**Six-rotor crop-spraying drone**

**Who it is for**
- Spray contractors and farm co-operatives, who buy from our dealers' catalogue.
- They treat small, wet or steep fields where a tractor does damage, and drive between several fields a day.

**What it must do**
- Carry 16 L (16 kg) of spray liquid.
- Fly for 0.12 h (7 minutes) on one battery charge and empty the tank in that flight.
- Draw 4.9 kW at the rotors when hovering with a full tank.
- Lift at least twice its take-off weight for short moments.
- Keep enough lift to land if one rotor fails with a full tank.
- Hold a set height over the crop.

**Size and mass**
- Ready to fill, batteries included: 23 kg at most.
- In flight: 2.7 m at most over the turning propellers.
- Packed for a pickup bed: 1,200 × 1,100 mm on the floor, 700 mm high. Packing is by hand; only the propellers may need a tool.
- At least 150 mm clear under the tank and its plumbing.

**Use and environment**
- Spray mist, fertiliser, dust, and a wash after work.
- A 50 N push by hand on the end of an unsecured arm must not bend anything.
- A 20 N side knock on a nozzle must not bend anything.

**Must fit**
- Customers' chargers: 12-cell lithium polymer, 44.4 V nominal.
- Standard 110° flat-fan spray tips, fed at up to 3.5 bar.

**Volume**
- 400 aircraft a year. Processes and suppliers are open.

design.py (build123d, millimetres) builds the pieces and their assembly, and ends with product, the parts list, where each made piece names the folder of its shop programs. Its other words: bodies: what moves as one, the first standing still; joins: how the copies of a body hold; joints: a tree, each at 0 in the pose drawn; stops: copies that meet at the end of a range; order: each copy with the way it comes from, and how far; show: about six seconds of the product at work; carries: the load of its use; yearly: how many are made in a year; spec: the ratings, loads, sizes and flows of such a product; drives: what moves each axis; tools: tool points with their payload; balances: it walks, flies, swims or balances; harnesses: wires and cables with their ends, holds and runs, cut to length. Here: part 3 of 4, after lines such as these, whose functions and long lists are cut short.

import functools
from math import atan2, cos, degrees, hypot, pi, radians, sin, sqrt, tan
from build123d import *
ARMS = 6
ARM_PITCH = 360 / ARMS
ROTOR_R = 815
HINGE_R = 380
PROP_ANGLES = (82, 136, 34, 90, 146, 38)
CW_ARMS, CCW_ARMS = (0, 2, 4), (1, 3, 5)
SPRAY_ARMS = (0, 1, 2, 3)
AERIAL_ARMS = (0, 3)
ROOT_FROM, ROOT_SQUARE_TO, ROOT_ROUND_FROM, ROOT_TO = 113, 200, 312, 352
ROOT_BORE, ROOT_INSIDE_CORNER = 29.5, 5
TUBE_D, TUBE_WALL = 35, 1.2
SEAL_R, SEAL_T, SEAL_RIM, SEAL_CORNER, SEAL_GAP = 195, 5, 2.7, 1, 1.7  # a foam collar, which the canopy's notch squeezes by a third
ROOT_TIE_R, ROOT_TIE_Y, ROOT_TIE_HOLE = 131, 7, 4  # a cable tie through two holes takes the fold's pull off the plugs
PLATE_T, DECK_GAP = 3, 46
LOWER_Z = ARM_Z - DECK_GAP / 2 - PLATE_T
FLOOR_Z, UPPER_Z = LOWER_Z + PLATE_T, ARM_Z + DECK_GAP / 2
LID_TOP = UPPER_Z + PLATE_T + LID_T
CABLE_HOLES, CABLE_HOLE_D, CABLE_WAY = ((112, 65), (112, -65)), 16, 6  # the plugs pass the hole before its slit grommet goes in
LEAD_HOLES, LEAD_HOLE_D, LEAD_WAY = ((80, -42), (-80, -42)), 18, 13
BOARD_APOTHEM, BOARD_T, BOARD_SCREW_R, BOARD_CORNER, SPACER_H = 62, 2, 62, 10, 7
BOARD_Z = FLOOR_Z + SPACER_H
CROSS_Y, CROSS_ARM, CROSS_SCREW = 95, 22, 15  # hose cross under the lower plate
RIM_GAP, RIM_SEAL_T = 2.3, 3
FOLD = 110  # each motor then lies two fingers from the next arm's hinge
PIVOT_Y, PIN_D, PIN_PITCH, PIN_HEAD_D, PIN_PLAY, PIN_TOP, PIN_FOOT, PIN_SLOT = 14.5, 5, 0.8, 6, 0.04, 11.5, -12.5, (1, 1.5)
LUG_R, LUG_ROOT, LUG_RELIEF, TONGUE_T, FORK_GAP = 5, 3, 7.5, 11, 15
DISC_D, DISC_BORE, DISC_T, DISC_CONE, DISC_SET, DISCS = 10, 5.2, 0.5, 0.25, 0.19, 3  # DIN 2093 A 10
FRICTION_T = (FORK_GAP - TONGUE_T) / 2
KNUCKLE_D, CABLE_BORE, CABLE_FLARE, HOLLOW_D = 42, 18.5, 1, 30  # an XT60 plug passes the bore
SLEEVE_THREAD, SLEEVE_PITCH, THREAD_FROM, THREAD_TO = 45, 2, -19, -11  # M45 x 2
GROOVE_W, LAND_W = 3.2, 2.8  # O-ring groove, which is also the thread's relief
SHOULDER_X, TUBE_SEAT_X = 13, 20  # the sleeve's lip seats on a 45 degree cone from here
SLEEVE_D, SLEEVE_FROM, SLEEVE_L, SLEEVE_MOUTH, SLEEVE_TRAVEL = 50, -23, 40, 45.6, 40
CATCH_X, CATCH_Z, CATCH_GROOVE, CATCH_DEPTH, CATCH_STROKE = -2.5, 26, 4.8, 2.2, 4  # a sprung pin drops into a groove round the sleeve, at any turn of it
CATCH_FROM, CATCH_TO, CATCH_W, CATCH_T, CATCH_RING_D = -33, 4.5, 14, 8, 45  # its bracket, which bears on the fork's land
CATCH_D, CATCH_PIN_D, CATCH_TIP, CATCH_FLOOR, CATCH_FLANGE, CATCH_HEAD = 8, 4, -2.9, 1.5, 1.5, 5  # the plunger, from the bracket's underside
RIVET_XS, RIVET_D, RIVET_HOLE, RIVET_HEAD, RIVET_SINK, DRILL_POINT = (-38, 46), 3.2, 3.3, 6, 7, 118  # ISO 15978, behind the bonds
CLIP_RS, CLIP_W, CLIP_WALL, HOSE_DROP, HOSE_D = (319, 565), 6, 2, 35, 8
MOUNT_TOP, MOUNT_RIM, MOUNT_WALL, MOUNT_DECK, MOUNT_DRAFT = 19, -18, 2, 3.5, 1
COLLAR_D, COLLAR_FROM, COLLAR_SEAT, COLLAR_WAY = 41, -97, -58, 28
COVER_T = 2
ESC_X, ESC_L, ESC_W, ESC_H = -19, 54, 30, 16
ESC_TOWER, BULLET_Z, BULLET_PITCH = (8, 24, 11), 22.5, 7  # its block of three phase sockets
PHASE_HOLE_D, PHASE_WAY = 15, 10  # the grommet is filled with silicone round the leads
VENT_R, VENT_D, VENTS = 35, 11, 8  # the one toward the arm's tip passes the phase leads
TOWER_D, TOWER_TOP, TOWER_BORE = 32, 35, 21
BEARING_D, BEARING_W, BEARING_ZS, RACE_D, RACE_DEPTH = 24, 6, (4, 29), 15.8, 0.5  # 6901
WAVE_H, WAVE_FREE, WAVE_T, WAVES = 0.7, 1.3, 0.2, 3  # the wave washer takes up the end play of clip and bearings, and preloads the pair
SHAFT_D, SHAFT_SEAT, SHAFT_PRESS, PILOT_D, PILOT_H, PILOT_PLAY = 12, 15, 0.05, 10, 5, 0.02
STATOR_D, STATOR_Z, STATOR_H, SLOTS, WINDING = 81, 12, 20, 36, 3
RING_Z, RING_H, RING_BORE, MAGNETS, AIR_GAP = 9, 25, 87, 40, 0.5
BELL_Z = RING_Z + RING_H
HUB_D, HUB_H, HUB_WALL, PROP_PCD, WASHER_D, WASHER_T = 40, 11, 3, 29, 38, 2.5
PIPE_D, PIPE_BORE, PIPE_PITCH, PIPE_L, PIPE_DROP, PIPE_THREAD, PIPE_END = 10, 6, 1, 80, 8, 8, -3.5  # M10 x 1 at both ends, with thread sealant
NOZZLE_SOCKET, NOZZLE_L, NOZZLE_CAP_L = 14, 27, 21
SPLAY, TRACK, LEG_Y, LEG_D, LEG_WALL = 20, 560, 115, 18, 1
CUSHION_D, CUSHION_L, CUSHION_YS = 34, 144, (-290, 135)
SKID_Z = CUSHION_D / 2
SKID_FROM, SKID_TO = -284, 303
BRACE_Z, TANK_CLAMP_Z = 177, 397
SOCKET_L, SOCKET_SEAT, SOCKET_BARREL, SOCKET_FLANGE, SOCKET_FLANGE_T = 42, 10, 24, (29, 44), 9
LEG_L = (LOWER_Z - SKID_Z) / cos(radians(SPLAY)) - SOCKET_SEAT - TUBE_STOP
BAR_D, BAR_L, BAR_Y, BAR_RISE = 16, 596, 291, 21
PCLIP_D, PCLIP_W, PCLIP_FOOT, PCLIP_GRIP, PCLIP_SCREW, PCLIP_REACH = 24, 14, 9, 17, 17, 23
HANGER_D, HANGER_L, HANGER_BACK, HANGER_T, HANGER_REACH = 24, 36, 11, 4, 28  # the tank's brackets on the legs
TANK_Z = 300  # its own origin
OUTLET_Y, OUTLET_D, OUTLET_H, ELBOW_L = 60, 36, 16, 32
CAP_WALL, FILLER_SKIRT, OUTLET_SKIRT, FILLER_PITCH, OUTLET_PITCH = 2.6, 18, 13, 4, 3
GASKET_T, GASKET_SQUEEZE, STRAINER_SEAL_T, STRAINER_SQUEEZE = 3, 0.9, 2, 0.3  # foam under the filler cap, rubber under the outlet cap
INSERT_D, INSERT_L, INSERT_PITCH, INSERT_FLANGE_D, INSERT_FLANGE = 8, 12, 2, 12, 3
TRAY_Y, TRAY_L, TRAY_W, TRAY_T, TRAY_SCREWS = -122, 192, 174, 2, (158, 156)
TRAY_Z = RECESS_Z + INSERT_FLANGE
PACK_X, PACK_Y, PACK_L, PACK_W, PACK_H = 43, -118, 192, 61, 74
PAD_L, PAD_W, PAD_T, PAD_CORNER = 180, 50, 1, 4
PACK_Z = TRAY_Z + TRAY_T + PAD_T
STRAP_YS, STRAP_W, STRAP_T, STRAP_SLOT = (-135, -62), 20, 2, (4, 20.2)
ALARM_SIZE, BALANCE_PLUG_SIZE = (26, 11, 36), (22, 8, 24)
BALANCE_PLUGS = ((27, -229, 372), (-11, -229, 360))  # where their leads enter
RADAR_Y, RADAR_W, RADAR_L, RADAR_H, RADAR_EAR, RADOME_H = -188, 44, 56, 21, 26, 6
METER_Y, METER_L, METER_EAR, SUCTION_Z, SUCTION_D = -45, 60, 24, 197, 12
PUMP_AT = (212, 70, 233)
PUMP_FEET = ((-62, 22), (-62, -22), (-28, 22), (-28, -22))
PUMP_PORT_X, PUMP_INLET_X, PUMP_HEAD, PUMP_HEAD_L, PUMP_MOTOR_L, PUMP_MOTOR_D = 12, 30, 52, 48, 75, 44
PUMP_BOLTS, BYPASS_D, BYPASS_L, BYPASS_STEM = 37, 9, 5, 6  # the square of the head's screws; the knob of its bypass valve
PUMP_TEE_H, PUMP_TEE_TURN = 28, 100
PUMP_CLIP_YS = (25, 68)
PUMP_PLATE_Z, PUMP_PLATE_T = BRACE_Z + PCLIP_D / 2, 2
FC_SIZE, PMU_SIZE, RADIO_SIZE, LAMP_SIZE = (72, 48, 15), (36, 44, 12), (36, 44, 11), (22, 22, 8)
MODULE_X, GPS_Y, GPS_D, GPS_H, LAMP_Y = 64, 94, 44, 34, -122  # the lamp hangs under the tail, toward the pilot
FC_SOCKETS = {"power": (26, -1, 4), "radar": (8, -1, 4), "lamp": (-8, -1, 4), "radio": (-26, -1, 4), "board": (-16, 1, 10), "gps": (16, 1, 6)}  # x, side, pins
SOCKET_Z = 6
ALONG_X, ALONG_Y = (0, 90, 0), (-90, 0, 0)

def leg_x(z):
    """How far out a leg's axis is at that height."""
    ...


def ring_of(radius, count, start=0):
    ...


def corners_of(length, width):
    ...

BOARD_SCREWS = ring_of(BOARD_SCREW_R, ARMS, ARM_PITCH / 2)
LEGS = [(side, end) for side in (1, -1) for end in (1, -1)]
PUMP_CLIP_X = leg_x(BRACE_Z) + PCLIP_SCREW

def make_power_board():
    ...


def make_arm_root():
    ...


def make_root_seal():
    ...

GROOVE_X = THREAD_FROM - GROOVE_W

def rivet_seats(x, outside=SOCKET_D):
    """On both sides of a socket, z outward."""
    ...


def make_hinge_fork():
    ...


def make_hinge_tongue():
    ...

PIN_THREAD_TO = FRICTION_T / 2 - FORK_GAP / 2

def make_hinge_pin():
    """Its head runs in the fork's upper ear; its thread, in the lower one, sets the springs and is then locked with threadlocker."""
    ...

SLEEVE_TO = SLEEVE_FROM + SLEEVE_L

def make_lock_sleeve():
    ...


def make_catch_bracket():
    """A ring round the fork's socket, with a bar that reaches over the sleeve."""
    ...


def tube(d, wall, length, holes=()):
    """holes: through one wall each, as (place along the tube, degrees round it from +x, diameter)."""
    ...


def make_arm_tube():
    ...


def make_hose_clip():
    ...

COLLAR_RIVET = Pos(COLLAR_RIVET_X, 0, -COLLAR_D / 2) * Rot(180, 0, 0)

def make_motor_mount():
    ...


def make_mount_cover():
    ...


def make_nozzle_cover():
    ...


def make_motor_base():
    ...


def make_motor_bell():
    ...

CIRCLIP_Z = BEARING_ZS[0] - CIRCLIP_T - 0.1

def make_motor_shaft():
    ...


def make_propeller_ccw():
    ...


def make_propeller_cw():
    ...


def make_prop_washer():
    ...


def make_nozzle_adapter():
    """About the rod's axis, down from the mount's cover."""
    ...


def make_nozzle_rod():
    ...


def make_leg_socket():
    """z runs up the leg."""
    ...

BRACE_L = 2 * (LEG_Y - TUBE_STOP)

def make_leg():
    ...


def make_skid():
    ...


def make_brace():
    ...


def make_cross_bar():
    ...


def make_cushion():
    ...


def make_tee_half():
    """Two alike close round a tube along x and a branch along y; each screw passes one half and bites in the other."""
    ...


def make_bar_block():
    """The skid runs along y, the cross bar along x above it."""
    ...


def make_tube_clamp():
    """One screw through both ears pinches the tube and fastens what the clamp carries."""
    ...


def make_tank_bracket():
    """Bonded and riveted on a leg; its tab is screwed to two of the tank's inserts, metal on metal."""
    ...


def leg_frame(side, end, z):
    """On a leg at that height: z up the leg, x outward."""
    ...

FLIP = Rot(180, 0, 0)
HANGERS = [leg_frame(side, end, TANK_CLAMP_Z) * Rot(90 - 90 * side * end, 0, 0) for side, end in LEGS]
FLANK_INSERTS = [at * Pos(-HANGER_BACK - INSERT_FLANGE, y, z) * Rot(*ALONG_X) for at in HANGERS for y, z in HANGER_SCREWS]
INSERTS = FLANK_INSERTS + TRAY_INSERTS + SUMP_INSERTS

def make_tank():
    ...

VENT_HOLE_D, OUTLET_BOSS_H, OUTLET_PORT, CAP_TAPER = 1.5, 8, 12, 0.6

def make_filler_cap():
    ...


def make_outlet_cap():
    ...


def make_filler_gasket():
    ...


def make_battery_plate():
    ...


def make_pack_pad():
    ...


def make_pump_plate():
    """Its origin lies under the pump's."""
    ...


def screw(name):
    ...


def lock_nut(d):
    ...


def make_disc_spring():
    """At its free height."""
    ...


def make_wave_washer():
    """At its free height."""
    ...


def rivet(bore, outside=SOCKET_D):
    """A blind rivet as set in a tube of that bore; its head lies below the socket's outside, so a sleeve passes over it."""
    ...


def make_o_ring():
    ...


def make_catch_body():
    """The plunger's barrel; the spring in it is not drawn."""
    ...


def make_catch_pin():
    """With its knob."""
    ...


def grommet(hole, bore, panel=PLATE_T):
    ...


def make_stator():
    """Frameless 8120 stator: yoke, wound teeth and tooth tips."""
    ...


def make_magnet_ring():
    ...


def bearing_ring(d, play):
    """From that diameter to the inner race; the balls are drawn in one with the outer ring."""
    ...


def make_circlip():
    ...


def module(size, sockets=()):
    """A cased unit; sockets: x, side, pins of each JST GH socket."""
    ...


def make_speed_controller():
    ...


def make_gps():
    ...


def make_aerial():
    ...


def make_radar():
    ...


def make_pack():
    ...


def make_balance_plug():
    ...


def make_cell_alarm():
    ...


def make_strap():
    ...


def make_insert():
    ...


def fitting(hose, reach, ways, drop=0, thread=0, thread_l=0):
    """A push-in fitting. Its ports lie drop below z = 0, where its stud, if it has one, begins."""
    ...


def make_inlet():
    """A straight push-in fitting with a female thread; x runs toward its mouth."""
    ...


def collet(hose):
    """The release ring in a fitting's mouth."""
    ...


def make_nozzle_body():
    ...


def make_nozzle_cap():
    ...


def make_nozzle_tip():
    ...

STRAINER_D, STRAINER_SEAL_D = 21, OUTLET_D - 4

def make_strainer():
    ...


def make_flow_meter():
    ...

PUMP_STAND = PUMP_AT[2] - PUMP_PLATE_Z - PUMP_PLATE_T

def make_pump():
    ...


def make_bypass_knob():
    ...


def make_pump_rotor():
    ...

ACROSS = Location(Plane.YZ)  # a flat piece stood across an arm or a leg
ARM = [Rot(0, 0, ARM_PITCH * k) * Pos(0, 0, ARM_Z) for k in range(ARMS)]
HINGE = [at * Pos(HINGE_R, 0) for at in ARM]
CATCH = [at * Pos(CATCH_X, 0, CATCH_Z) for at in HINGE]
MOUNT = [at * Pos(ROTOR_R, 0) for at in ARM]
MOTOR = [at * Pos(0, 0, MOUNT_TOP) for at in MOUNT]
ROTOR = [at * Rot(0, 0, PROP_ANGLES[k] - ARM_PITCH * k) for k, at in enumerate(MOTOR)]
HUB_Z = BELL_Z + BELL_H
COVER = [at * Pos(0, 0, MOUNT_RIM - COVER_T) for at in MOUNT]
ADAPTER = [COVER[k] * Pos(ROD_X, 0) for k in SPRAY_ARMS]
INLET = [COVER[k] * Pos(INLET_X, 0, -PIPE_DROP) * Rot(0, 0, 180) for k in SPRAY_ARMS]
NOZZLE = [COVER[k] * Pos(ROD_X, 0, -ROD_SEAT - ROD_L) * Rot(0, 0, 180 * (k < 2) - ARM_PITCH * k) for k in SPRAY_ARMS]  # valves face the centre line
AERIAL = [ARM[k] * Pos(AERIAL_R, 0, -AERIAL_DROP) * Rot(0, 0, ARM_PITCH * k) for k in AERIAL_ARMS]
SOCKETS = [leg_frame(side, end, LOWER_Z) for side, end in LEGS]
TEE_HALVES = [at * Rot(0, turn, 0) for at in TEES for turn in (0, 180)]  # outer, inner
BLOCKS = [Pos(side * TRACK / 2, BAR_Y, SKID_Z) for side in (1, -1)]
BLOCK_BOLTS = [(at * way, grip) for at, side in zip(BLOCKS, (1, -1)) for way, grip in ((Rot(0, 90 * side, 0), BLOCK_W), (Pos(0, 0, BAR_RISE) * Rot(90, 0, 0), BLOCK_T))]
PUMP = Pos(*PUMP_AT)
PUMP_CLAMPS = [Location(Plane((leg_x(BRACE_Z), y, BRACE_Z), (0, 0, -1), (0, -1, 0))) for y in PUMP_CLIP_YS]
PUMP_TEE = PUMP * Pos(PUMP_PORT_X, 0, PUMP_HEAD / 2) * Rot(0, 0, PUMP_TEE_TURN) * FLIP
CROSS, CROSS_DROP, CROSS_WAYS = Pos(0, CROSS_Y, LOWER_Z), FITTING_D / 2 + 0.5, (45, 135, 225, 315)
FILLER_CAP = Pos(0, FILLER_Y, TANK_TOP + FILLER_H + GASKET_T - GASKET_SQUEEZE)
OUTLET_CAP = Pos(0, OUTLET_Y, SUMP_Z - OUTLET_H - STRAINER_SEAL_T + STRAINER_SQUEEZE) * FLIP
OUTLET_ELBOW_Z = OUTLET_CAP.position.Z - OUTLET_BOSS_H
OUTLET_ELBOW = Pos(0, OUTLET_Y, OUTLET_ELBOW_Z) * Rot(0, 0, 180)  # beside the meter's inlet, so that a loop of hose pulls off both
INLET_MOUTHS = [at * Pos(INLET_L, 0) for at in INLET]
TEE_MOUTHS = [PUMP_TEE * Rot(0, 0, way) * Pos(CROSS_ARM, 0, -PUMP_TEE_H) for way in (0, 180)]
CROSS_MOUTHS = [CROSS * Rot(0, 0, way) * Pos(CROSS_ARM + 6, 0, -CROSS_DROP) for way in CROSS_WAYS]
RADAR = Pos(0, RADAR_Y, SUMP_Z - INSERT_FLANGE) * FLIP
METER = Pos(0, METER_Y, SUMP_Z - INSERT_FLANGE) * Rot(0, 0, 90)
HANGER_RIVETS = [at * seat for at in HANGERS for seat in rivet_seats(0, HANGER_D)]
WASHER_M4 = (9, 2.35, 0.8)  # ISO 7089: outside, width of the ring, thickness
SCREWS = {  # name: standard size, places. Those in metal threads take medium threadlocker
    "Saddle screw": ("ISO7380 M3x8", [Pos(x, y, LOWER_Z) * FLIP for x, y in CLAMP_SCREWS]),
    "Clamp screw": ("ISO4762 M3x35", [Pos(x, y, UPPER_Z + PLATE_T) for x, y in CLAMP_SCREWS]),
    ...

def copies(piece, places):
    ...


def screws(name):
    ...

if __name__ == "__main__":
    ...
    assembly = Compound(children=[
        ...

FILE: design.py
        *copies(grommet(LEAD_HOLE_D, LEAD_WAY), [Pos(x, y, LOWER_Z) for x, y in LEAD_HOLES]),  # Lead grommet
        *copies(grommet(CABLE_HOLE_D, CABLE_WAY), [Pos(x, y, LOWER_Z) for x, y in CABLE_HOLES]),  # Cable grommet
        Pos(0, 0, BOARD_Z) * make_power_board(),  # Power board-1
        *copies(tube(6, 1.4, SPACER_H), [Pos(x, y, BOARD_Z - SPACER_H) for x, y in BOARD_SCREWS]),  # Board spacer
        Pos(0, 0, LID_TOP) * module(FC_SIZE, FC_SOCKETS.values()),  # Flight controller-1
        Pos(MODULE_X, 0, LID_TOP) * module(PMU_SIZE, [(0, -1, 4)]),  # Power module-1
        Pos(-MODULE_X, 0, LID_TOP) * module(RADIO_SIZE, [(0, -1, 4)]),  # Radio receiver-1
        Pos(0, GPS_Y, UPPER_Z + PLATE_T) * make_gps(),  # Satellite receiver-1
        Pos(0, LAMP_Y, LOWER_Z) * FLIP * module(LAMP_SIZE),  # Status lamp-1
        *copies(make_aerial(), AERIAL),  # Aerial
        *copies(make_arm_root(), [at * Pos(ROOT_SQUARE_TO, 0) for at in ARM]),  # Arm root
        *copies(make_root_seal(), [at * Pos(SEAL_R, 0) * ACROSS for at in ARM]),  # Root seal
        *copies(make_hinge_fork(), HINGE),  # Hinge fork
        *copies(make_hinge_tongue(), HINGE),  # Hinge tongue
        *copies(make_hinge_pin(), [at * Pos(0, PIVOT_Y) for at in HINGE]),  # Hinge pin
        *copies(make_disc_spring(), [at * Pos(0, PIVOT_Y, TONGUE_T / 2 + i * DISC_T) for at in HINGE for i in range(DISCS)]),  # Disc spring
        *copies(tube(DISC_D, (DISC_D - DISC_BORE) / 2, FRICTION_T), [at * Pos(0, PIVOT_Y, -FORK_GAP / 2) for at in HINGE]),  # Friction washer
        *copies(make_lock_sleeve(), HINGE),  # Lock sleeve
        *copies(make_catch_bracket(), HINGE),  # Catch bracket
        *copies(make_catch_body(), CATCH),  # Catch body
        *copies(make_catch_pin(), CATCH),  # Catch pin
        *copies(make_o_ring(), [at * Pos(GROOVE_X + GROOVE_W / 2, 0) * ACROSS for at in HINGE]),  # Sleeve O-ring
        *copies(make_arm_tube(), [at * Pos(TUBE_SEAT_X, 0) * Rot(*ALONG_X) for at in HINGE]),  # Arm tube
        *copies(rivet(ROOT_BORE + 0.2), [at * seat for at in HINGE for seat in rivet_seats(RIVET_XS[0])]),  # Root rivet
        *copies(rivet(TUBE_D - 2 * TUBE_WALL), [at * seat for at in HINGE for seat in rivet_seats(RIVET_XS[1])]),  # Tube rivet
        *copies(make_hose_clip(), [ARM[k] * Pos(r, 0) * ACROSS for k in SPRAY_ARMS for r in CLIP_RS]),  # Hose clip
        *copies(make_motor_mount(), MOUNT),  # Motor mount
        *copies(rivet(TUBE_D - 2 * TUBE_WALL, COLLAR_D), [at * COLLAR_RIVET for at in MOUNT]),  # Collar rivet
        *copies(grommet(PHASE_HOLE_D, PHASE_WAY, MOUNT_DECK), [at * Pos(VENT_R, 0, -MOUNT_DECK) for at in MOTOR]),  # Phase grommet
        *copies(make_nozzle_cover(), COVER[:len(SPRAY_ARMS)]),  # Nozzle mount cover
        *copies(make_mount_cover(), COVER[len(SPRAY_ARMS):]),  # Mount cover
        *copies(make_speed_controller(), [at * Pos(ESC_X, 0, COVER_T) for at in COVER]),  # Speed controller
        *copies(make_motor_base(), MOTOR),  # Motor base
        *copies(make_stator(), [at * Pos(0, 0, STATOR_Z) for at in MOTOR]),  # Stator
        *copies(bearing_ring(BEARING_D, 0.05), [at * Pos(0, 0, z) for at in MOTOR for z in BEARING_ZS]),  # Bearing outer ring
        *copies(bearing_ring(SHAFT_D, 0), [at * Pos(0, 0, z) for at in MOTOR for z in BEARING_ZS]),  # Bearing inner ring
        *copies(make_motor_shaft(), ROTOR),  # Motor shaft
        *copies(make_wave_washer(), [at * Pos(0, 0, TOWER_TOP) for at in ROTOR]),  # Wave washer
        *copies(make_circlip(), [at * Pos(0, 0, CIRCLIP_Z + 0.05) for at in ROTOR]),  # Circlip
        *copies(make_motor_bell(), [at * Pos(0, 0, BELL_Z) for at in ROTOR]),  # Motor bell
        *copies(make_magnet_ring(), [at * Pos(0, 0, RING_Z) for at in ROTOR]),  # Magnet ring
        *copies(make_propeller_cw(), [ROTOR[k] * Pos(0, 0, HUB_Z + HUB_H / 2) for k in CW_ARMS]),  # Propeller CW
        *copies(make_propeller_ccw(), [ROTOR[k] * Pos(0, 0, HUB_Z + HUB_H / 2) for k in CCW_ARMS]),  # Propeller CCW
        *copies(make_prop_washer(), [at * Pos(0, 0, HUB_Z + HUB_H) for at in ROTOR]),  # Prop washer
        *copies(make_nozzle_adapter(), ADAPTER),  # Nozzle adapter
        *copies(make_nozzle_rod(), NOZZLE),  # Nozzle rod
        *copies(make_nozzle_body(), NOZZLE),  # Nozzle body
        *copies(make_nozzle_cap(), [at * Pos(0, 0, -NOZZLE_L) for at in NOZZLE]),  # Nozzle cap
        *copies(make_nozzle_tip(), [at * Pos(0, 0, -NOZZLE_L) for at in NOZZLE]),  # Nozzle tip
        *copies(tube(PIPE_D, (PIPE_D - PIPE_BORE) / 2, PIPE_L), [at * Pos(PIPE_END, 0, -PIPE_DROP) * Rot(0, -90, 0) for at in ADAPTER]),  # Feed pipe
        *copies(make_inlet(), INLET),  # Nozzle inlet
        *copies(collet(HOSE_D), INLET_MOUTHS),  # Inlet collet
        *copies(make_leg_socket(), SOCKETS),  # Leg socket
        *copies(make_leg(), [at * Pos(0, 0, -SOCKET_SEAT - LEG_L) for at in SOCKETS]),  # Leg
        *copies(make_tee_half(), TEE_HALVES),  # Tee half
        *copies(make_brace(), [Pos(s * leg_x(BRACE_Z), -BRACE_L / 2, BRACE_Z) * Rot(0, -s * SPLAY, 0) * Rot(*ALONG_Y) for s in (1, -1)]),  # Brace
        *copies(make_skid(), [Pos(s * TRACK / 2, SKID_FROM, SKID_Z) * Rot(0, -s * SPLAY, 0) * Rot(*ALONG_Y) for s in (1, -1)]),  # Skid
        *copies(make_cushion(), [Pos(s * TRACK / 2, y, SKID_Z) * Rot(*ALONG_Y) for y in CUSHION_YS for s in (1, -1)]),  # Skid cushion
        *copies(make_bar_block(), BLOCKS),  # Bar block
        Pos(-BAR_L / 2, BAR_Y, SKID_Z + BAR_RISE) * Rot(*ALONG_X) * make_cross_bar(),  # Cross bar-1
        *copies(lock_nut(3), [at * FLIP * Pos(0, 0, grip / 2) for at, grip in BLOCK_BOLTS]),  # Block nut
        *copies(make_tube_clamp(), PUMP_CLAMPS),  # Tube clamp
        *copies(make_tank_bracket(), HANGERS),  # Tank bracket
        *copies(rivet(LEG_D - 2 * LEG_WALL, HANGER_D), HANGER_RIVETS),  # Leg rivet
        *copies(tube(*WASHER_M4), [at * Pos(0, 0, INSERT_FLANGE + HANGER_T) for at in FLANK_INSERTS]),  # Tank washer
        Pos(0, 0, TANK_Z) * make_tank(),  # Tank-1
        *copies(make_insert(), INSERTS),  # Tank insert
        FILLER_CAP * make_filler_cap(),  # Filler cap-1
        FILLER_CAP * Pos(0, 0, -GASKET_T) * make_filler_gasket(),  # Filler gasket-1
        OUTLET_CAP * make_outlet_cap(),  # Outlet cap-1
        OUTLET_CAP * FLIP * make_strainer(),  # Strainer-1
        OUTLET_CAP * FLIP * tube(STRAINER_SEAL_D, (STRAINER_SEAL_D - STRAINER_D) / 2, STRAINER_SEAL_T),  # Strainer seal-1
        OUTLET_ELBOW * fitting(SUCTION_D, ELBOW_L, [0], OUTLET_ELBOW_Z - SUCTION_Z, OUTLET_PORT, OUTLET_BOSS_H),  # Outlet elbow-1
        METER * make_flow_meter(),  # Flow meter-1
        RADAR * make_radar(),  # Height radar-1
        RADAR * Pos(0, 0, RADAR_H) * module((RADAR_W - 2, RADAR_L - 2, RADOME_H)),  # Radome-1
        Pos(0, TRAY_Y, TRAY_Z) * make_battery_plate(),  # Battery plate-1
        *copies(make_pack_pad(), [Pos(s * PACK_X, PACK_Y, PACK_Z - PAD_T) for s in (1, -1)]),  # Pack pad
        *copies(make_pack(), [Pos(s * PACK_X, PACK_Y, PACK_Z) for s in (1, -1)]),  # Battery pack
        *copies(make_strap(), [Pos(s * PACK_X, y, TRAY_Z + (PACK_H + PAD_T + TRAY_T) / 2) for s in (1, -1) for y in STRAP_YS]),  # Pack strap
        *copies(make_balance_plug(), [Pos(*at) * FLIP for at in BALANCE_PLUGS]),  # Balance plug
        Pos(*BALANCE_PLUGS[1]) * FLIP * Pos(0, 0, BALANCE_PLUG_SIZE[2]) * make_cell_alarm(),  # Cell alarm-1
        Pos(*PUMP_AT[:2], PUMP_PLATE_Z) * make_pump_plate(),  # Pump plate-1
        PUMP * make_pump(),  # Pump-1
        PUMP * make_pump_rotor(),  # Pump rotor-1
        PUMP * Pos(PUMP_HEAD_L, 0) * Rot(*ALONG_X) * make_bypass_knob(),  # Bypass knob-1
        *copies(screw("ISO7380 M3x8"), [PUMP * Pos(PUMP_HEAD_L - 5, y, z) * Rot(*ALONG_X) for y, z in corners_of(PUMP_BOLTS, PUMP_BOLTS)]),  # Pump head screw
        *copies(lock_nut(4), [Pos(PUMP_CLIP_X, y, PUMP_PLATE_Z - PCLIP_GRIP) * FLIP for y in PUMP_CLIP_YS]),  # Pump clamp nut
        PUMP_TEE * fitting(HOSE_D, CROSS_ARM, [0, 180], PUMP_TEE_H, 10, 7),  # Pump tee-1
        *copies(collet(HOSE_D), TEE_MOUTHS),  # Tee collet
        CROSS * fitting(HOSE_D, CROSS_ARM + 6, CROSS_WAYS, CROSS_DROP),  # Hose cross-1
        *copies(collet(HOSE_D), CROSS_MOUTHS),  # Cross collet
        *screws("Saddle screw"),  # Saddle screw
        *screws("Clamp screw"),  # Clamp screw
        *screws("Cap screw"),  # Cap screw
        *screws("Post screw"),  # Post screw
        *screws("Bracket screw"),  # Bracket screw
        *screws("Board screw"),  # Board screw
        *screws("Lid screw"),  # Lid screw
        *screws("Canopy screw"),  # Canopy screw
        *screws("Cross screw"),  # Cross screw
        *screws("Socket screw"),  # Socket screw
        *screws("Leg screw"),  # Leg screw
        *screws("Leg key screw"),  # Leg key screw
        *screws("Tee screw"),  # Tee screw
        *screws("Block screw"),  # Block screw
        *screws("Tank screw"),  # Tank screw
        *screws("Insert screw"),  # Insert screw
        *screws("Pump screw"),  # Pump screw
        *screws("Pump clamp screw"),  # Pump clamp screw
        *screws("Clip screw"),  # Clip screw
        *screws("Collar screw"),  # Collar screw
        *screws("Motor screw"),  # Motor screw
        *screws("Cover screw"),  # Cover screw
        *screws("Adapter screw"),  # Adapter screw
        *screws("Rod screw"),  # Rod screw
        *screws("Prop screw"),  # Prop screw
    ])


# ================================================================ product
def point(place, *at):
    return [round(v, 3) for v in (place * Pos(*at or (0, 0, 0))).position]


def way(place, *along):
    return [round(v, 6) for v in (place * Pos(*along)).position - place.position]


def named(piece, numbers):
    return [f"{piece}-{n}" for n in (range(1, numbers + 1) if isinstance(numbers, int) else numbers)]


def share(piece, k, each=1):
    """The copies of a piece that belong to arm k."""
    return named(piece, range(k * each + 1, (k + 1) * each + 1))


def one(piece, k):
    return f"{piece}-{k + 1}"


def prop_of(k):
    return one("Propeller CW" if k in CW_ARMS else "Propeller CCW", k // 2)


def cover_of(k):
    return one("Nozzle mount cover", k) if k in SPRAY_ARMS else one("Mount cover", k - len(SPRAY_ARMS))


def made(folder, material, finish, **more):
    return {"folder": folder, "material": material, "finish": finish, **more}


def bought(name, material, finish, grams, **more):
    return {"bought": name, "material": material, "finish": finish, "grams": grams, **more}


def thread(male, d, pitch, start, end):
    return {"male": male, "d": d, "pitch": pitch, "from": list(start), "to": list(end)}


FRAME_ALLOY = "aluminium 7075-T6"
BLADE_NYLON = "PA6-GF30"
ALLOY, STRONG_ALLOY, CAST_ALLOY = "aluminium 6061-T6", "aluminium 7075-T6", "aluminium A380"
PIN_STEEL = "stainless steel 17-4PH"  # bar bought aged to H1025: an unlocked arm hangs on its pin alone
ANODISED, BLACK, MILKY = "black anodised", "black plastic", "#eceef0 plastic"
PACK_UNIT = "lithium polymer pack 12S 44.4 V 8 Ah 30C with XT90-S and balance leads"
MOTOR_KIT = "frameless brushless outrunner motor 8120, 36 slots, 40 magnets, 120 rpm/V, 48 V 1000 W without end, 65 A for 10 s"
PUMP_UNIT = "diaphragm pump with brushless motor and driver, 48 V 60 W, 5 L/min open, with a bypass valve set to 3.5 bar"  # the four tips take 2.55 L/min there
RADAR_UNIT = "24 GHz height radar, 5 V 1.5 W, IP67"
CATCH_UNIT = f"indexing plunger with rest position, M{CATCH_D}x1, {CATCH_PIN_D} mm pin, stroke {CATCH_STROKE}, stainless"
STRAINER_UNIT = "basket strainer, 50 mesh, with EPDM sealing flange"
NOZZLE_UNIT = "anti-drip spray nozzle with strainer, bayonet cap and 110-015 fan tip"
# Elbow and tee swivel on brass studs, each with its sealing ring; they are drawn in one piece
INLET_UNIT, OUTLET_UNIT, TEE_UNIT, CROSS_UNIT = "straight push-in fitting, 8 mm hose, M10x1 female", "push-in elbow, 12 mm hose, M12x1.5 stud", "push-in branch tee, 8 mm hose, M10x1 stud", "push-in cross, 8 mm hose"

PIECES = {
    "Lower plate": made("lower_plate", FRAME_ALLOY, ANODISED),
    "Upper plate": made("upper_plate", FRAME_ALLOY, ANODISED),
    "Lid plate": made("lid_plate", FRAME_ALLOY, ANODISED),
    "Canopy": made("canopy", "ASA", "#f6f8ff plastic"),
    "Root saddle": made("root_saddle", STRONG_ALLOY, ANODISED),
    "Root cap": made("root_cap", STRONG_ALLOY, ANODISED),
    "Post": made("post", ALLOY, ANODISED),
    "Canopy bracket": made("canopy_bracket", ALLOY, ANODISED),
    "Power board": made("power_board", "FR4", BLACK),
    "Arm root": made("arm_root", CAST_ALLOY, "black paint"),
    "Root seal": made("root_seal", "foam", "black foam"),  # closed-cell EPDM
    "Hinge fork": made("hinge_fork", STRONG_ALLOY, ANODISED, threads=[thread(True, SLEEVE_THREAD, SLEEVE_PITCH, (THREAD_TO, 0, 0), (THREAD_FROM, 0, 0)),
                                                                      thread(False, PIN_D, PIN_PITCH, (0, PIVOT_Y, -FORK_GAP / 2), (0, PIVOT_Y, PIN_FOOT - 2))]),
    "Hinge tongue": made("hinge_tongue", STRONG_ALLOY, ANODISED),
    "Hinge pin": made("hinge_pin", PIN_STEEL, "stainless steel", threads=[thread(True, PIN_D, PIN_PITCH, (0, 0, PIN_FOOT), (0, 0, PIN_THREAD_TO))]),
    "Lock sleeve": made("lock_sleeve", STRONG_ALLOY, ANODISED, threads=[thread(False, SLEEVE_THREAD, SLEEVE_PITCH, (THREAD_FROM, 0, 0), (THREAD_TO, 0, 0))]),
    "Catch bracket": made("catch_bracket", ALLOY, ANODISED),
    "Arm tube": made("arm_tube", FRAME_ALLOY, ANODISED),
    "Hose clip": made("hose_clip", "PA6", BLACK),
    "Motor mount": made("motor_mount", CAST_ALLOY, "black paint"),
    "Mount cover": made("mount_cover", STRONG_ALLOY, ANODISED),
    "Nozzle mount cover": made("nozzle_cover", STRONG_ALLOY, ANODISED),

    "Motor base": made("motor_base", ALLOY, ANODISED),
    "Motor bell": made("motor_bell", ALLOY, ANODISED),
    "Motor shaft": made("motor_shaft", "stainless steel 420", "stainless steel"),
    "Propeller CW": made("propeller_cw", BLADE_NYLON, "#23283a plastic"),
    "Propeller CCW": made("propeller_ccw", BLADE_NYLON, "#23283a plastic"),
    "Prop washer": made("prop_washer", ALLOY, ANODISED),
    "Nozzle adapter": made("nozzle_adapter", ALLOY, ANODISED),
    "Nozzle rod": made("nozzle_rod", ALLOY, ANODISED),
    "Leg socket": made("leg_socket", ALLOY, ANODISED),
    "Leg": made("leg", FRAME_ALLOY, ANODISED),
    "Brace": made("brace", FRAME_ALLOY, ANODISED),
    "Skid": made("skid", FRAME_ALLOY, ANODISED),
    "Cross bar": made("cross_bar", FRAME_ALLOY, ANODISED),
    "Tee half": made("tee_half", "PA6-GF30", BLACK),
    "Skid cushion": made("cushion", "foam", "dark grey foam"),
    "Bar block": made("bar_block", ALLOY, ANODISED),
    "Tube clamp": made("tube_clamp", ALLOY, ANODISED),
    "Tank bracket": made("tank_bracket", ALLOY, ANODISED),
    "Tank": made("tank", "HDPE", MILKY),
    "Filler cap": made("filler_cap", "PP", BLACK),
    "Outlet cap": made("outlet_cap", "PP", "white plastic"),
    "Filler gasket": made("filler_gasket", "foam", "black foam"),  # closed-cell EPDM: about 120 N squeeze it
    "Pack pad": made("pack_pad", "rubber EPDM", "black rubber"),
    "Battery plate": made("battery_plate", FRAME_ALLOY, ANODISED),
    "Pump plate": made("pump_plate", FRAME_ALLOY, ANODISED),
    "Stator": bought(MOTOR_KIT, "copper", "copper", 340),  # varnished copper on electrical steel
    "Magnet ring": bought(MOTOR_KIT, "steel", "blackened steel", 185),  # with its NdFeB magnets
    "Bearing outer ring": {"bought": "BEARING 6901"},
    "Bearing inner ring": {"bought": "BEARING 6901"},
    "Circlip": bought("circlip DIN 471 12 x 1, stainless", "stainless spring steel 301", "stainless steel", 0.5, flexible=True),
    "Wave washer": bought(f"wave spring washer 12.2 x {RACE_D} x {WAVE_T}, {WAVE_FREE} free", "stainless spring steel 301", "stainless steel", 0.1, flexible=True),
    "Disc spring": bought("disc spring DIN 2093 A 10, stainless", "stainless spring steel 301", "stainless steel", 0.23, flexible=True),
    "Friction washer": bought(f"fibre friction washer {DISC_D} x {DISC_BORE} x {FRICTION_T:g}, ground", "phenolic laminate", "brown plastic", 0.2),
    "Tank washer": {"bought": "ISO7089 M4", "finish": "stainless steel"},  # captive on its screw
    **{f"{name} rivet": bought(f"countersunk multi-grip blind rivet {RIVET_D} x 8", "aluminium 5052-H32", "aluminium", 0.3, set=True) for name in ("Root", "Tube", "Collar", "Leg")},
    "Sleeve O-ring": {"bought": f"ORING {KNUCKLE_D}x2"},  # fitted with silicone grease, as are the sleeve's thread and cone
    "Speed controller": bought("potted field-oriented speed controller, 52 V 80 A, with 4 mm phase sockets", "aluminium", "black paint", 75),
    "Board spacer": bought(f"nylon spacer 6 x 3.2 x {SPACER_H}", "PA6", BLACK, 0.2),
    "Catch body": bought(CATCH_UNIT, "stainless steel 304", "stainless steel", 6, threads=[thread(True, CATCH_D, 1, (0, 0, 0), (0, 0, CATCH_T))]),  # in threadlocker
    "Catch pin": bought(CATCH_UNIT, "stainless steel 304", "stainless steel", 6),
    "Rim seal": bought(f"self-adhesive closed-cell EPDM foam strip {PLATE_T} x {RIM_SEAL_T}", "foam", "black foam", 2),
    "Lead grommet": bought(f"grommet for a {LEAD_HOLE_D} mm hole, bore {LEAD_WAY}", "rubber EPDM", "black rubber", 1.2),  # filled with silicone round the leads
    "Cable grommet": bought(f"slit grommet for a {CABLE_HOLE_D} mm hole, bore {CABLE_WAY}", "rubber EPDM", "black rubber", 1.7),
    "Phase grommet": bought(f"grommet for a {PHASE_HOLE_D} mm hole, bore {PHASE_WAY}", "silicone", "black rubber", 0.8),
    "Flight controller": bought("flight controller with gyros, accelerometers and barometer, 5 V 3 W", "aluminium", "dark grey paint", 85),
    "Power module": bought("power module, 52 V in, 5 V 3 A and 12 V 1 A out, with voltage sensing", "aluminium", "black paint", 40),
    "Radio receiver": bought("2.4 GHz diversity radio receiver, 5 V 1 W", "ABS", BLACK, 20),
    "Satellite receiver": bought("satellite receiver with compass, on its stand, 5 V 0.5 W", "ABS", BLACK, 40),
    "Status lamp": bought("status lamp module, 5 V 0.5 W, IP67", "PC", "white plastic", 10),
    "Aerial": bought("2.4 GHz twin-rod aerial with push-in stem and coax lead", "TPE", BLACK, 14),
    "Height radar": bought(RADAR_UNIT, "ABS", "grey plastic", 72),
    "Radome": bought(RADAR_UNIT, "ABS", BLACK, 8),
    "Battery pack": bought(PACK_UNIT, "lithium polymer", BLACK, 1950),
    "Balance plug": bought(PACK_UNIT, "PA6", "white plastic", 2),
    "Cell alarm": bought("cell voltage alarm, 2 to 12 cells, 0.3 W", "ABS", "grey plastic", 10),
    "Pack strap": bought("hook-and-loop strap 20 x 350", "fabric", "black fabric", 6),
    "Tank insert": bought("flanged self-tapping insert M4, 8 x 12, for soft plastics", "brass C360", "brass", 6,
                          threads=[thread(False, 4, 0.7, (0, 0, INSERT_FLANGE), (0, 0, -INSERT_L)), thread(True, INSERT_D, -INSERT_PITCH, (0, 0, 0), (0, 0, -INSERT_L))]),
    "Strainer": bought(STRAINER_UNIT, "PP", "blue plastic", 4),
    "Strainer seal": bought(STRAINER_UNIT, "rubber EPDM", "black rubber", 1),
    "Flow meter": bought("turbine flow meter, 12 mm hose, 5 V 0.05 W", "acetal (POM)", "white plastic", 45),
    "Pump": bought(PUMP_UNIT, "PA6-GF30", BLACK, 310, threads=[thread(False, 10, 1, (PUMP_PORT_X, 0, PUMP_HEAD / 2), (PUMP_PORT_X, 0, PUMP_HEAD / 2 - 10)),
                                                              *[thread(False, 4, 0.7, (x, y, -PUMP_STAND), (x, y, 9 - PUMP_STAND)) for x, y in PUMP_FEET],
                                                              *[thread(False, 3, 0.5, (PUMP_HEAD_L - 5, y, z), (PUMP_HEAD_L - 15, y, z)) for y, z in corners_of(PUMP_BOLTS, PUMP_BOLTS)],
                                                              thread(False, 5, 0.8, (PUMP_HEAD_L, 0, 0), (PUMP_HEAD_L - BYPASS_STEM - 2, 0, 0))]),
    "Pump rotor": bought(PUMP_UNIT, "steel", "steel", 78),
    "Bypass knob": bought(PUMP_UNIT, "acetal (POM)", "#3a8ee0 plastic", 0.5, threads=[thread(True, 5, 0.8, (0, 0, -BYPASS_STEM), (0, 0, 0))]),
    "Pump head screw": bought(PUMP_UNIT, "stainless steel 304", "stainless steel", 0.6, threads=[thread(True, 3, 0.5, (0, 0, -8), (0, 0, 0))]),
    "Nozzle body": bought(NOZZLE_UNIT, "PA6", BLACK, 22),
    "Nozzle cap": bought(NOZZLE_UNIT, "PP", "#12c496 plastic", 5),
    "Nozzle tip": bought(NOZZLE_UNIT, "acetal (POM)", "orange plastic", 1),
    "Feed pipe": bought(f"pipe nipple M10x1 x {PIPE_L}, anodised aluminium", ALLOY, ANODISED, 11,
                        threads=[thread(True, PIPE_D, PIPE_PITCH, (0, 0, end), (0, 0, end + inward * (PIPE_THREAD + 2))) for end, inward in ((0, 1), (PIPE_L, -1))]),
    "Nozzle inlet": bought(INLET_UNIT, "PBT-GF30", BLACK, 11, threads=[thread(False, PIPE_D, PIPE_PITCH, (0, 0, 0), (PIPE_THREAD + 1, 0, 0))]),
    "Outlet elbow": bought(OUTLET_UNIT, "PBT-GF30", BLACK, 25, threads=[thread(True, OUTLET_PORT, 1.5, (0, 0, OUTLET_BOSS_H), (0, 0, 0))]),
    "Pump tee": bought(TEE_UNIT, "PBT-GF30", BLACK, 18, threads=[thread(True, 10, 1, (0, 0, 7), (0, 0, 0))]),
    "Hose cross": bought(CROSS_UNIT, "PBT-GF30", BLACK, 18),
    **{f"{name} collet": bought(unit, "acetal (POM)", "#2a48d0 plastic", 0.5) for name, unit in (("Inlet", INLET_UNIT), ("Tee", TEE_UNIT), ("Cross", CROSS_UNIT))},
    "Block nut": {"bought": "ISO10511 M3", "finish": "stainless steel"},
    "Pump clamp nut": {"bought": "ISO10511 M4", "finish": "stainless steel"},
    **{name: {"bought": size, "finish": "stainless steel"} for name, (size, _) in SCREWS.items()},
}

BODIES, JOINS, JOINTS, STOPS, DRIVES = {"frame": ["Lower plate-1"]}, [], [], [], []
SLEEVE_TURN = 360 * (THREAD_TO - THREAD_FROM) / SLEEVE_PITCH  # frees a sleeve from the fork's thread; it then slides back on its arm
IN_LINE = {f"rotor {k + 1}": (ARM_PITCH * k - PROP_ANGLES[k] + 90) % 180 - 90 for k in range(ARMS)}  # blades turned along their arms, to fold
for k in range(ARMS):
    n, neighbour = k + 1, (k + 1) % ARMS + 1
    BODIES[f"arm {n}"] = [*(one(p, k) for p in ("Hinge tongue", "Arm tube", "Motor mount", "Collar rivet", "Phase grommet", "Speed controller", "Motor base", "Stator")), cover_of(k),
                          *share("Tube rivet", k, 2), *share("Bearing outer ring", k, 2), *share("Collar screw", k, 4), *share("Motor screw", k, 4), *share("Cover screw", k, 4)]
    BODIES[f"sleeve {n}"] = [one("Lock sleeve", k)]
    BODIES[f"catch {n}"] = [one("Catch pin", k)]
    BODIES[f"rotor {n}"] = [*(one(p, k) for p in ("Motor shaft", "Motor bell", "Magnet ring", "Circlip", "Wave washer", "Prop washer")), prop_of(k), *share("Bearing inner ring", k, 2), *share("Prop screw", k, 4)]
    JOINS += [[one(a, k), one(b, k), how] for a, b, how in (
        ("Root seal", "Arm root", "glue"), ("Hinge fork", "Arm root", "glue"), ("Catch bracket", "Hinge fork", "glue"), ("Collar rivet", "Arm tube", "stake"), ("Arm tube", "Hinge tongue", "glue"),
        ("Motor mount", "Arm tube", "clamp"), ("Stator", "Motor base", "glue"), ("Motor shaft", "Motor bell", "press"), ("Magnet ring", "Motor bell", "glue"))]
    JOINS += [[pin, one(held, k), "stake"] for name, held in (("Root rivet", "Arm root"), ("Tube rivet", "Arm tube")) for pin in share(name, k, 2)]
    JOINS += [[ring, one("Motor base", k), "press"] for ring in share("Bearing outer ring", k, 2)]
    JOINS += [[one("Speed controller", k), cover_of(k), "glue"]]  # heat-conducting glue: the cover is its heat sink
    if k in SPRAY_ARMS:
        inner_clip, outer_clip = share("Hose clip", k, 2)
        BODIES[f"arm {n}"] += [*(one(p, k) for p in ("Nozzle adapter", "Nozzle rod", "Nozzle body", "Nozzle cap", "Nozzle tip", "Feed pipe", "Nozzle inlet", "Inlet collet", "Rod screw")),
                               *share("Adapter screw", k, 2), outer_clip, share("Clip screw", k, 2)[1]]
        JOINS += [[inner_clip, one("Arm root", k), "clamp"], [outer_clip, one("Arm tube", k), "clamp"],
                  [one("Nozzle rod", k), one("Nozzle adapter", k), "glue"], [one("Nozzle body", k), one("Nozzle rod", k), "glue"]]
    buffer, buffer_r = (outer_clip, CLIP_RS[1] - CLIP_W / 2) if k in SPRAY_ARMS else (one("Motor mount", k), ROTOR_R + COLLAR_FROM)  # what keeps a loose sleeve on its arm
    JOINTS += [
        {"name": f"fold {n}", "type": "hinge", "on": "frame", "moves": f"arm {n}", "at": point(HINGE[k], 0, PIVOT_Y, 0), "axis": [0, 0, 1], "range": [0, FOLD],
         "holds_by": [one("Disc spring", DISCS * k), one("Hinge tongue", k)],
         "after": {f"sleeve {n}.slide": SLEEVE_TRAVEL, f"sleeve {neighbour}.slide": SLEEVE_TRAVEL, **IN_LINE, f"fold {neighbour}": ARM_PITCH}},
        {"name": f"sleeve {n}", "type": "turn-slide", "on": f"arm {n}", "moves": f"sleeve {n}", "at": point(HINGE[k]), "axis": way(HINGE[k], 1, 0, 0),
         "range": [0, buffer_r - HINGE_R - SLEEVE_TO],  # it is screwed home on the fork's thread, where the O-ring brakes it
         "after": {f"catch {n}.slide": CATCH_STROKE}},
        {"name": f"catch {n}", "type": "turn-slide", "on": "frame", "moves": f"catch {n}", "at": point(CATCH[k]), "axis": [0, 0, 1], "range": [0, CATCH_STROKE]},
        {"name": f"rotor {n}", "type": "hinge", "on": f"arm {n}", "moves": f"rotor {n}", "at": point(MOTOR[k], 0, 0, STATOR_Z), "axis": [0, 0, 1]}]
    STOPS += [{"joint": f"fold {n}", "at": end, "between": [one("Hinge tongue", k), one("Hinge fork", k)]} for end in (0, FOLD)]
    STOPS += [{"joint": f"sleeve {n}.slide", "at": end, "between": [one("Lock sleeve", k), met]} for end, met in ((0, one("Hinge tongue", k)), (buffer_r - HINGE_R - SLEEVE_TO, buffer))]
    STOPS += [{"joint": f"catch {n}.slide", "at": end, "between": [one("Catch pin", k), one("Catch body", k)]} for end in (0, CATCH_STROKE)]
    DRIVES += [{"joint": f"rotor {n}", "by": [one("Stator", k), one("Magnet ring", k)], "rated": 2.5, "peak": 5, "speed": 28500}]
BODIES |= {"pump rotor": ["Pump rotor-1"], "filler cap": ["Filler cap-1", "Filler gasket-1"]}
JOINTS += [{"name": "pump", "type": "hinge", "on": "frame", "moves": "pump rotor", "at": point(PUMP, -20, 0, 0), "axis": [1, 0, 0]},
           {"name": "filler", "type": "screw", "on": "frame", "moves": "filler cap", "at": point(FILLER_CAP), "axis": [0, 0, 1], "pitch": FILLER_PITCH,
            "range": [0, 360 * FILLER_SKIRT / FILLER_PITCH], "comes_out": True}]
DRIVES += [{"joint": "pump", "by": ["Pump-1", "Pump rotor-1"], "rated": 0.15, "peak": 0.4, "speed": 18000}]
for i in range(len(LEGS)):
    JOINS += [[one("Leg socket", i), one("Leg", i), "clamp"], [one("Tank bracket", i), one("Leg", i), "glue"]]
    JOINS += [[pin, one("Leg", i), "stake"] for pin in share("Leg rivet", i, 2)]
    JOINS += [[half, held, "clamp"] for half in share("Tee half", i, 2) for held in (one("Leg", i), one("Skid", i // 2))]
    JOINS += [[half, held, "clamp"] for half in share("Tee half", i + len(LEGS), 2) for held in (one("Leg", i), one("Brace", i // 2))]
    JOINS += [[one("Skid cushion", i), one("Skid", i % 2), "press"]]
    JOINS += [[one("Pack strap", i), one("Battery pack", i // 2), "tie"]]  # drawn tight and closed by hook and loop
JOINS += [["Cell alarm-1", "Balance plug-2", "press"]]  # its pins stick in the plug's sprung contacts
JOINS += [[one("Aerial", i), one("Arm root", k), "snap"] for i, k in enumerate(AERIAL_ARMS)]
JOINS += [[clamp, "Brace-1", "clamp"] for clamp in named("Tube clamp", 2)]
JOINS += [["Filler gasket-1", "Filler cap-1", "press"], ["Rim seal-1", "Lower plate-1", "glue"], *([pad, "Battery plate-1", "glue"] for pad in named("Pack pad", 2))]
JOINS += [[f"{unit}-1", "Lid plate-1", "glue"] for unit in ("Flight controller", "Power module", "Radio receiver")]  # double-sided foam tape
JOINS += [["Satellite receiver-1", "Upper plate-1", "glue"], ["Status lamp-1", "Lower plate-1", "glue"]]  # double-sided foam tape

ABOVE, BELOW = [0, 0, 1], [0, 0, -1]


def put(what, source, travel):
    return {"put": [what] if isinstance(what, str) else what, "from": source, "travel": travel}


def drive(name, first=0, count=None):
    """Steps that drive those screws of a kind, each along its own axis."""
    size, places = SCREWS[name]
    steps = {}
    for i, place in list(enumerate(places))[first:][:count]:
        steps.setdefault(tuple(way(place, 0, 0, 1)), []).append(one(name, i))
    return [put(names, list(axis), float(size.split("x")[1]) + 2) for axis, names in steps.items()]


def arm_steps(k):
    out, back, side = way(ARM[k], 1, 0, 0), way(ARM[k], -1, 0, 0), way(ARM[k], 0, 1, 0)
    first_disc, *discs = share("Disc spring", k, DISCS)
    lower, upper = zip(share("Bearing outer ring", k, 2), share("Bearing inner ring", k, 2))
    sprays, n = k in SPRAY_ARMS, k + 1
    rivets = [put([one("Root rivet", 2 * k + i), one("Tube rivet", 2 * k + i)], way(ARM[k] * seat, 0, 0, 1), 12) for i, seat in enumerate(rivet_seats(0))]
    clips = [[put(one("Hose clip", 2 * k + i), out, travel), *drive("Clip screw", 2 * k + i, 1)] if sprays else [] for i, travel in enumerate((45, 210))]
    nozzle = [put(one("Nozzle adapter", k), BELOW, 10), *drive("Adapter screw", 2 * k, 2), put(one("Feed pipe", k), back, 15),
              put([one("Nozzle inlet", k), one("Inlet collet", k)], back, 15), put(one("Nozzle rod", k), BELOW, 30), *drive("Rod screw", k, 1)] if sprays else []
    tip = [put([one(p, k) for p in ("Nozzle body", "Nozzle cap", "Nozzle tip")], BELOW, 20)] if sprays else []
    return [
        {"group": f"bell {n}", "steps": [{"put": [one("Motor bell", k)]}, put(one("Motor shaft", k), ABOVE, 50), put(one("Magnet ring", k), BELOW, 40),
                                         put(one("Wave washer", k), BELOW, 45)]},
        {"group": f"motor {n}", "steps": [{"put": [one("Motor base", k)]}, put(list(lower), BELOW, 15), put(list(upper), ABOVE, 15), put(one("Stator", k), ABOVE, 35),
                                          put(f"@bell {n}", ABOVE, 45), put(one("Circlip", k), BELOW, 10)]},
        {"group": f"springs {n}", "steps": [{"put": [first_disc]}, *(put(disc, ABOVE, 3) for disc in discs)]},
        {"group": f"fork {n}", "steps": [{"put": [one("Hinge fork", k)]}, put(one("Catch bracket", k), back, 35)]},
        {"group": f"cover {n}", "steps": [{"put": [cover_of(k)]}, *nozzle, put(one("Speed controller", k), ABOVE, 10)]},
        {"group": f"arm {n}", "steps": [
            {"put": [one("Arm root", k)]}, put(one("Root seal", k), out, 165), *([put(one("Aerial", AERIAL_ARMS.index(k)), BELOW, 12)] if k in AERIAL_ARMS else []), *clips[0],
            put(f"@fork {n}", out, 35), put(one("Sleeve O-ring", k), out, 30), put(one("Hinge tongue", k), out, 20),
            put(one("Friction washer", k), side, 15), put(f"@springs {n}", side, 15), put(one("Hinge pin", k), ABOVE, 40),
            put(one("Arm tube", k), out, 40), *rivets, put(one("Lock sleeve", k), out, 410), put([one("Catch body", k), one("Catch pin", k)], ABOVE, 15), *clips[1],
            put(one("Motor mount", k), out, 50), put(one("Collar rivet", k), BELOW, 12), *drive("Collar screw", 4 * k, 4),
            put(one("Phase grommet", k), ABOVE, 10), put(f"@motor {n}", ABOVE, 20), *drive("Motor screw", 4 * k, 4),
            put(f"@cover {n}", BELOW, 30), *drive("Cover screw", 4 * k, 4), *tip]},
        put(f"@arm {n}", ABOVE, 130)]


def leg_steps(i):
    rivets = [put(one("Leg rivet", j), way(HANGER_RIVETS[j], 0, 0, 1), 12) for j in (2 * i, 2 * i + 1)]
    return [{"group": f"leg {i + 1}", "steps": [{"put": [one("Leg", i)]}, put(one("Tank bracket", i), way(SOCKETS[i], 0, 0, 1), 160), *rivets]},
            put(f"@leg {i + 1}", way(SOCKETS[i], 0, 0, -1), 45), *drive("Leg key screw", i, 1), *drive("Leg screw", i, 1)]


def tee_steps(first, rail):
    """A brace or skid with its two tees; each is closed on its pegs and screwed before the next."""
    outer, inner, far_outer, far_inner = (put(one("Tee half", i), way(TEE_HALVES[i], 0, 0, 1), 20) for i in range(first, first + 4))
    return [inner, put(rail, outer["from"], 30), outer, *drive("Tee screw", first, 2), far_inner, far_outer, *drive("Tee screw", first + 2, 2)]


ORDER = [
    {"put": ["Lower plate-1"]}, {"put": ["Rim seal-1"], "in_place": "wound"}, put(named("Lead grommet", 2), ABOVE, 10), put("Status lamp-1", BELOW, 15),
    put(named("Leg socket", 4), BELOW, 20), *drive("Socket screw"),
    put(named("Root saddle", 2 * ARMS) + named("Post", ARMS) + named("Canopy bracket", 4), ABOVE, 20), *drive("Saddle screw"), *drive("Bracket screw"), *drive("Post screw", 0, ARMS),
    put(named("Board spacer", ARMS), ABOVE, 10), put("Power board-1", ABOVE, 60), *drive("Board screw"),
    put(["Hose cross-1", *named("Cross collet", 4)], BELOW, 20), *drive("Cross screw"),
    *[step for i in range(len(LEGS)) for step in leg_steps(i)],
    {"group": "pump brace", "steps": [{"put": ["Brace-1"]}, put(named("Tube clamp", 2), [0, 1, 0], 100)]},
    *tee_steps(8, "@pump brace"), *tee_steps(12, "Brace-2"), *tee_steps(0, "Skid-1"), *tee_steps(4, "Skid-2"),
    put(named("Skid cushion", (1, 2)), [0, -1, 0], 160), put(named("Skid cushion", (3, 4)), [0, 1, 0], 180), put(named("Bar block", 2), [0, 1, 0], 30),
    put("Cross bar-1", [1, 0, 0], 620), *drive("Block screw"), *[put(one("Block nut", i), way(at, 0, 0, -1), 12) for i, (at, _) in enumerate(BLOCK_BOLTS)],
    {"group": "tray", "steps": [{"put": ["Battery plate-1"]}, put(named("Pack pad", 2), ABOVE, 10), {"put": named("Pack strap", 4), "in_place": "threaded"}]},
    {"group": "filler cap", "steps": [{"put": ["Filler cap-1"]}, put("Filler gasket-1", BELOW, 25)]},
    {"group": "tank", "steps": [
        {"put": ["Tank-1"]}, *[put(one("Tank insert", i), way(at, 0, 0, 1), 15) for i, at in enumerate(INSERTS)],
        put("@tray", ABOVE, 50), put(["Height radar-1", "Radome-1"], BELOW, 20), put("Flow meter-1", BELOW, 20), *drive("Insert screw"),
        put(["Strainer-1", "Strainer seal-1"], BELOW, 50), {**put("Outlet cap-1", BELOW, 25), "lead": OUTLET_PITCH, "at": point(OUTLET_CAP)}, put("Outlet elbow-1", BELOW, 20),
        {**put("@filler cap", ABOVE, 30), "lead": FILLER_PITCH, "at": point(FILLER_CAP)}]},
    put("@tank", BELOW, 480), *[put(share("Tank washer", i, 2), way(at, 1, 0, 0), 10) for i, at in enumerate(HANGERS)], *drive("Tank screw"),
    put("Pump plate-1", ABOVE, 15), *drive("Pump clamp screw"), put(named("Pump clamp nut", 2), BELOW, 12),
    put(["Pump-1", "Pump rotor-1", "Bypass knob-1", *named("Pump head screw", 4)], ABOVE, 10), *drive("Pump screw"),
    put(["Pump tee-1", *named("Tee collet", 2)], ABOVE, 15),
    *[step for k in range(ARMS) for step in arm_steps(k)],
    {"group": "deck", "steps": [{"put": ["Upper plate-1"]}, put(named("Root cap", 2 * ARMS), BELOW, 10), *drive("Cap screw")]},
    put("@deck", ABOVE, 30), *drive("Clamp screw"), *drive("Post screw", ARMS),
    put("Lid plate-1", ABOVE, 20), *drive("Lid screw"),
    put(["Flight controller-1", "Power module-1", "Radio receiver-1", "Satellite receiver-1"], ABOVE, 20), put(named("Cable grommet", 2), BELOW, 10),
    put("Canopy-1", ABOVE, 100), *drive("Canopy screw"),
    put(named("Battery pack", 2), [0, -1, 0], 220),
    put(named("Balance plug", 2), [0, -1, 0], 20), put("Cell alarm-1", BELOW, 10),
    put([prop_of(k) for k in range(ARMS)], ABOVE, 30), put(named("Prop washer", ARMS), ABOVE, 10), *drive("Prop screw"),
]

# Rails. VBAT: a matched pair of 12S packs in parallel, 44.4 V; their anti-spark XT90 plugs are the main switch. A hover draws 112 A with a full tank
#   and 50 A with an empty one, so each plug and AWG8 lead carries 56 A at take-off and 25 A at the end; the packs give 480 A, the drives' peak takes 390.
#   That is 40 A rms over a spray flight, in plugs that bear 45 A for good and 90 A for minutes.
#   No fuse is common to all rotors. VARM1 to VARM6: VBAT behind F3 to F8 (40 A, slow), 18.3 A in a hover, 34 A with a rotor out, 65 A for seconds.
#   The controller lands at 43.2 V; the packs are charged off the aircraft, through their balance leads.
#   VPUMP: VBAT behind F1 (4 A), 1.35 A. VAUX: VBAT behind F2 (2 A), 0.3 A. +5V: from the power module, 3 A at most, 1.3 A used.
# Rotors: each has its speed controller in the motor mount, fed and commanded by "Arm n", and driving the stator by "Phases n";
#   they run without encoders or brakes. Pump: its own driver, by "Spray". Flow meter: the controller's FLOW input, by "Spray".
# Height radar, satellite receiver, radio and status lamp: the flight controller's sockets, by the cables of their names.
# Stop: the stop switch is on the pilot's transmitter; it, or a lost throttle signal, shuts off every speed controller and the pump.
VOLTS, CELLS, ARM_AMPS, PHASE_AMPS, PUMP_AMPS, AUX_AMPS = 44.4, 12, 18.3, 31, 1.35, 0.3  # the phases at the motor's rated torque
PACK_PADS = {"J1": 1, "J2": -1}  # the side of each pack's pads
PACK_AMPS = round((ARMS * ARM_AMPS + PUMP_AMPS + AUX_AMPS) / len(PACK_PADS))
CONTROLLER_PINS = ("GND", "+5V", "FLOW", "PUMP", *(f"M{k + 1}" for k in range(ARMS)))
SPRAY_PINS = ("+5V", "FLOW", "GND", "PUMP", "GND")
RIGHT, LEFT, FORE, AFT = [1, 0, 0], [-1, 0, 0], [0, 1, 0], [0, -1, 0]
PLUG_Z = LID_TOP + SOCKET_Z
ARM_SLACK = ((HINGE_R, 0), (450, 10), (520, -10), (590, 10), (660, -10), (720, 8))  # the length that a fold takes lies in waves in the tube


def on_board(ref, **more):
    return {"board": "Power board-1", "ref": ref, **more}


def lead(on, at, out, **more):
    return {"on": on, "by": "lead", "at": list(at), "out": out, **more}


def socket(on, x, y, pins):
    return {"on": on, "by": f"JST GH {pins}", "at": [x, y, PLUG_Z], "out": FORE if y > 0 else AFT, "row": RIGHT, "keyed": "labelled"}


def controller(port):
    x, side, pins = FC_SOCKETS[port]
    return socket("Flight controller-1", x, side * FC_SIZE[1] / 2, pins)


def leg_tie(i, z, angle, bundle):
    """A cable tie round leg i; angle: from outboard, about the leg."""
    frame = leg_frame(*LEGS[i], z) * Rot(0, 0, angle)
    return {"tie": one("Leg", i), "at": point(frame, (LEG_D + bundle) / 2, 0), "along": way(frame, 0, 0, 1)}


def cable(name, after, a, b, run, kind, d, holds=None, **more):
    return {"name": name, "after": after, "ends": {"a": a, "b": b}, "holds": holds or {}, "runs": [["a", *run, "b"]], "cables": [{"kind": kind, "d": d, "from": "a", "to": "b", **more}]}


def loom(name, after, a, b, run, wires, holds=None, **more):
    """Wires from pin to like pin; each is (net, size and colour, amps)."""
    return {"name": name, "after": after, "ends": {"a": a, "b": b}, "holds": holds or {}, "runs": [{"via": ["a", *run, "b"], **more}],
            "wires": [[net, f"a.{n + 1}", f"b.{n + 1}", size, amps] for n, (net, size, amps) in enumerate(wires)]}


def signals(*nets, amps=0.2):
    return [(net, "AWG28 silicone " + {"+5V": "red", "GND": "black"}.get(net, "white"), amps if net in ("+5V", "GND") else 0.01) for net in nets]


def port(on, mouth):
    return {"on": on, "by": "fitting", "at": point(mouth), "out": way(mouth, 1, 0, 0)}


HARNESSES = []
for k in range(ARMS):
    n, esc, across = k + 1, one("Speed controller", k), way(ARM[k], 0, 1, 0)
    HARNESSES += [
        {"name": f"Arm {n}", "after": f"@cover {n}",  # drawn through the straight arm, plugs first, as the cover comes on
         "ends": {"power": on_board(f"J{k + 3}", keyed="faces its arm", after=f"@arm {n}"), "throttle": on_board(f"J{k + 9}", keyed="faces its arm", after=f"@arm {n}"),
                  "esc": lead(esc, point(MOUNT[k], ESC_X - ESC_L / 2, 0, -6), way(ARM[k], -1, 0, 0), row=across, pitch=3.2)},
         "holds": {"root": {"tie": one("Arm root", k), "at": point(ARM[k], ROOT_TIE_R, 0, -12.5), "along": way(ARM[k], 1, 0, 0)}},
         "runs": [["power", 55, "root"], ["throttle", 72, "root"],
                  {"via": ["root", 668, *(point(ARM[k], r, y, 0) for r, y in ARM_SLACK), "esc"], "cover": "braid"}],
         "wires": [["GND", "power.1", "esc.1", "AWG12 silicone black", ARM_AMPS], ["GND", "throttle.2", "esc.2", "AWG26 silicone black", 0.01],
                   [f"M{n}", "throttle.1", "esc.3", "AWG26 silicone white", 0.01], [f"VARM{n}", "power.2", "esc.4", "AWG12 silicone red", ARM_AMPS]]},
        loom(f"Phases {n}", f"@motor {n}", lead(one("Stator", k), point(MOTOR[k], VENT_R, 0, STATOR_Z - WINDING), BELOW,
                                                pins={str(i + 1): point(MOTOR[k], VENT_R + x, y, STATOR_Z - WINDING) for i, (x, y) in enumerate(ring_of(2.7, 3, -120))}),
             {**lead(esc, point(MOUNT[k], ESC_X - ESC_L / 2 + 1 + ESC_TOWER[0], 0, MOUNT_RIM + BULLET_Z), way(ARM[k], 1, 0, 0), row=across, pitch=BULLET_PITCH), "by": "bullet", "mm2": 4},  # 4 mm plugs, with cups for AWG12
             [88, point(MOUNT[k], 14, 12, 3)], [(f"{phase}{n}", f"AWG12 silicone {colour}", PHASE_AMPS) for phase, colour in zip("UVW", ("blue", "yellow", "orange"))])]
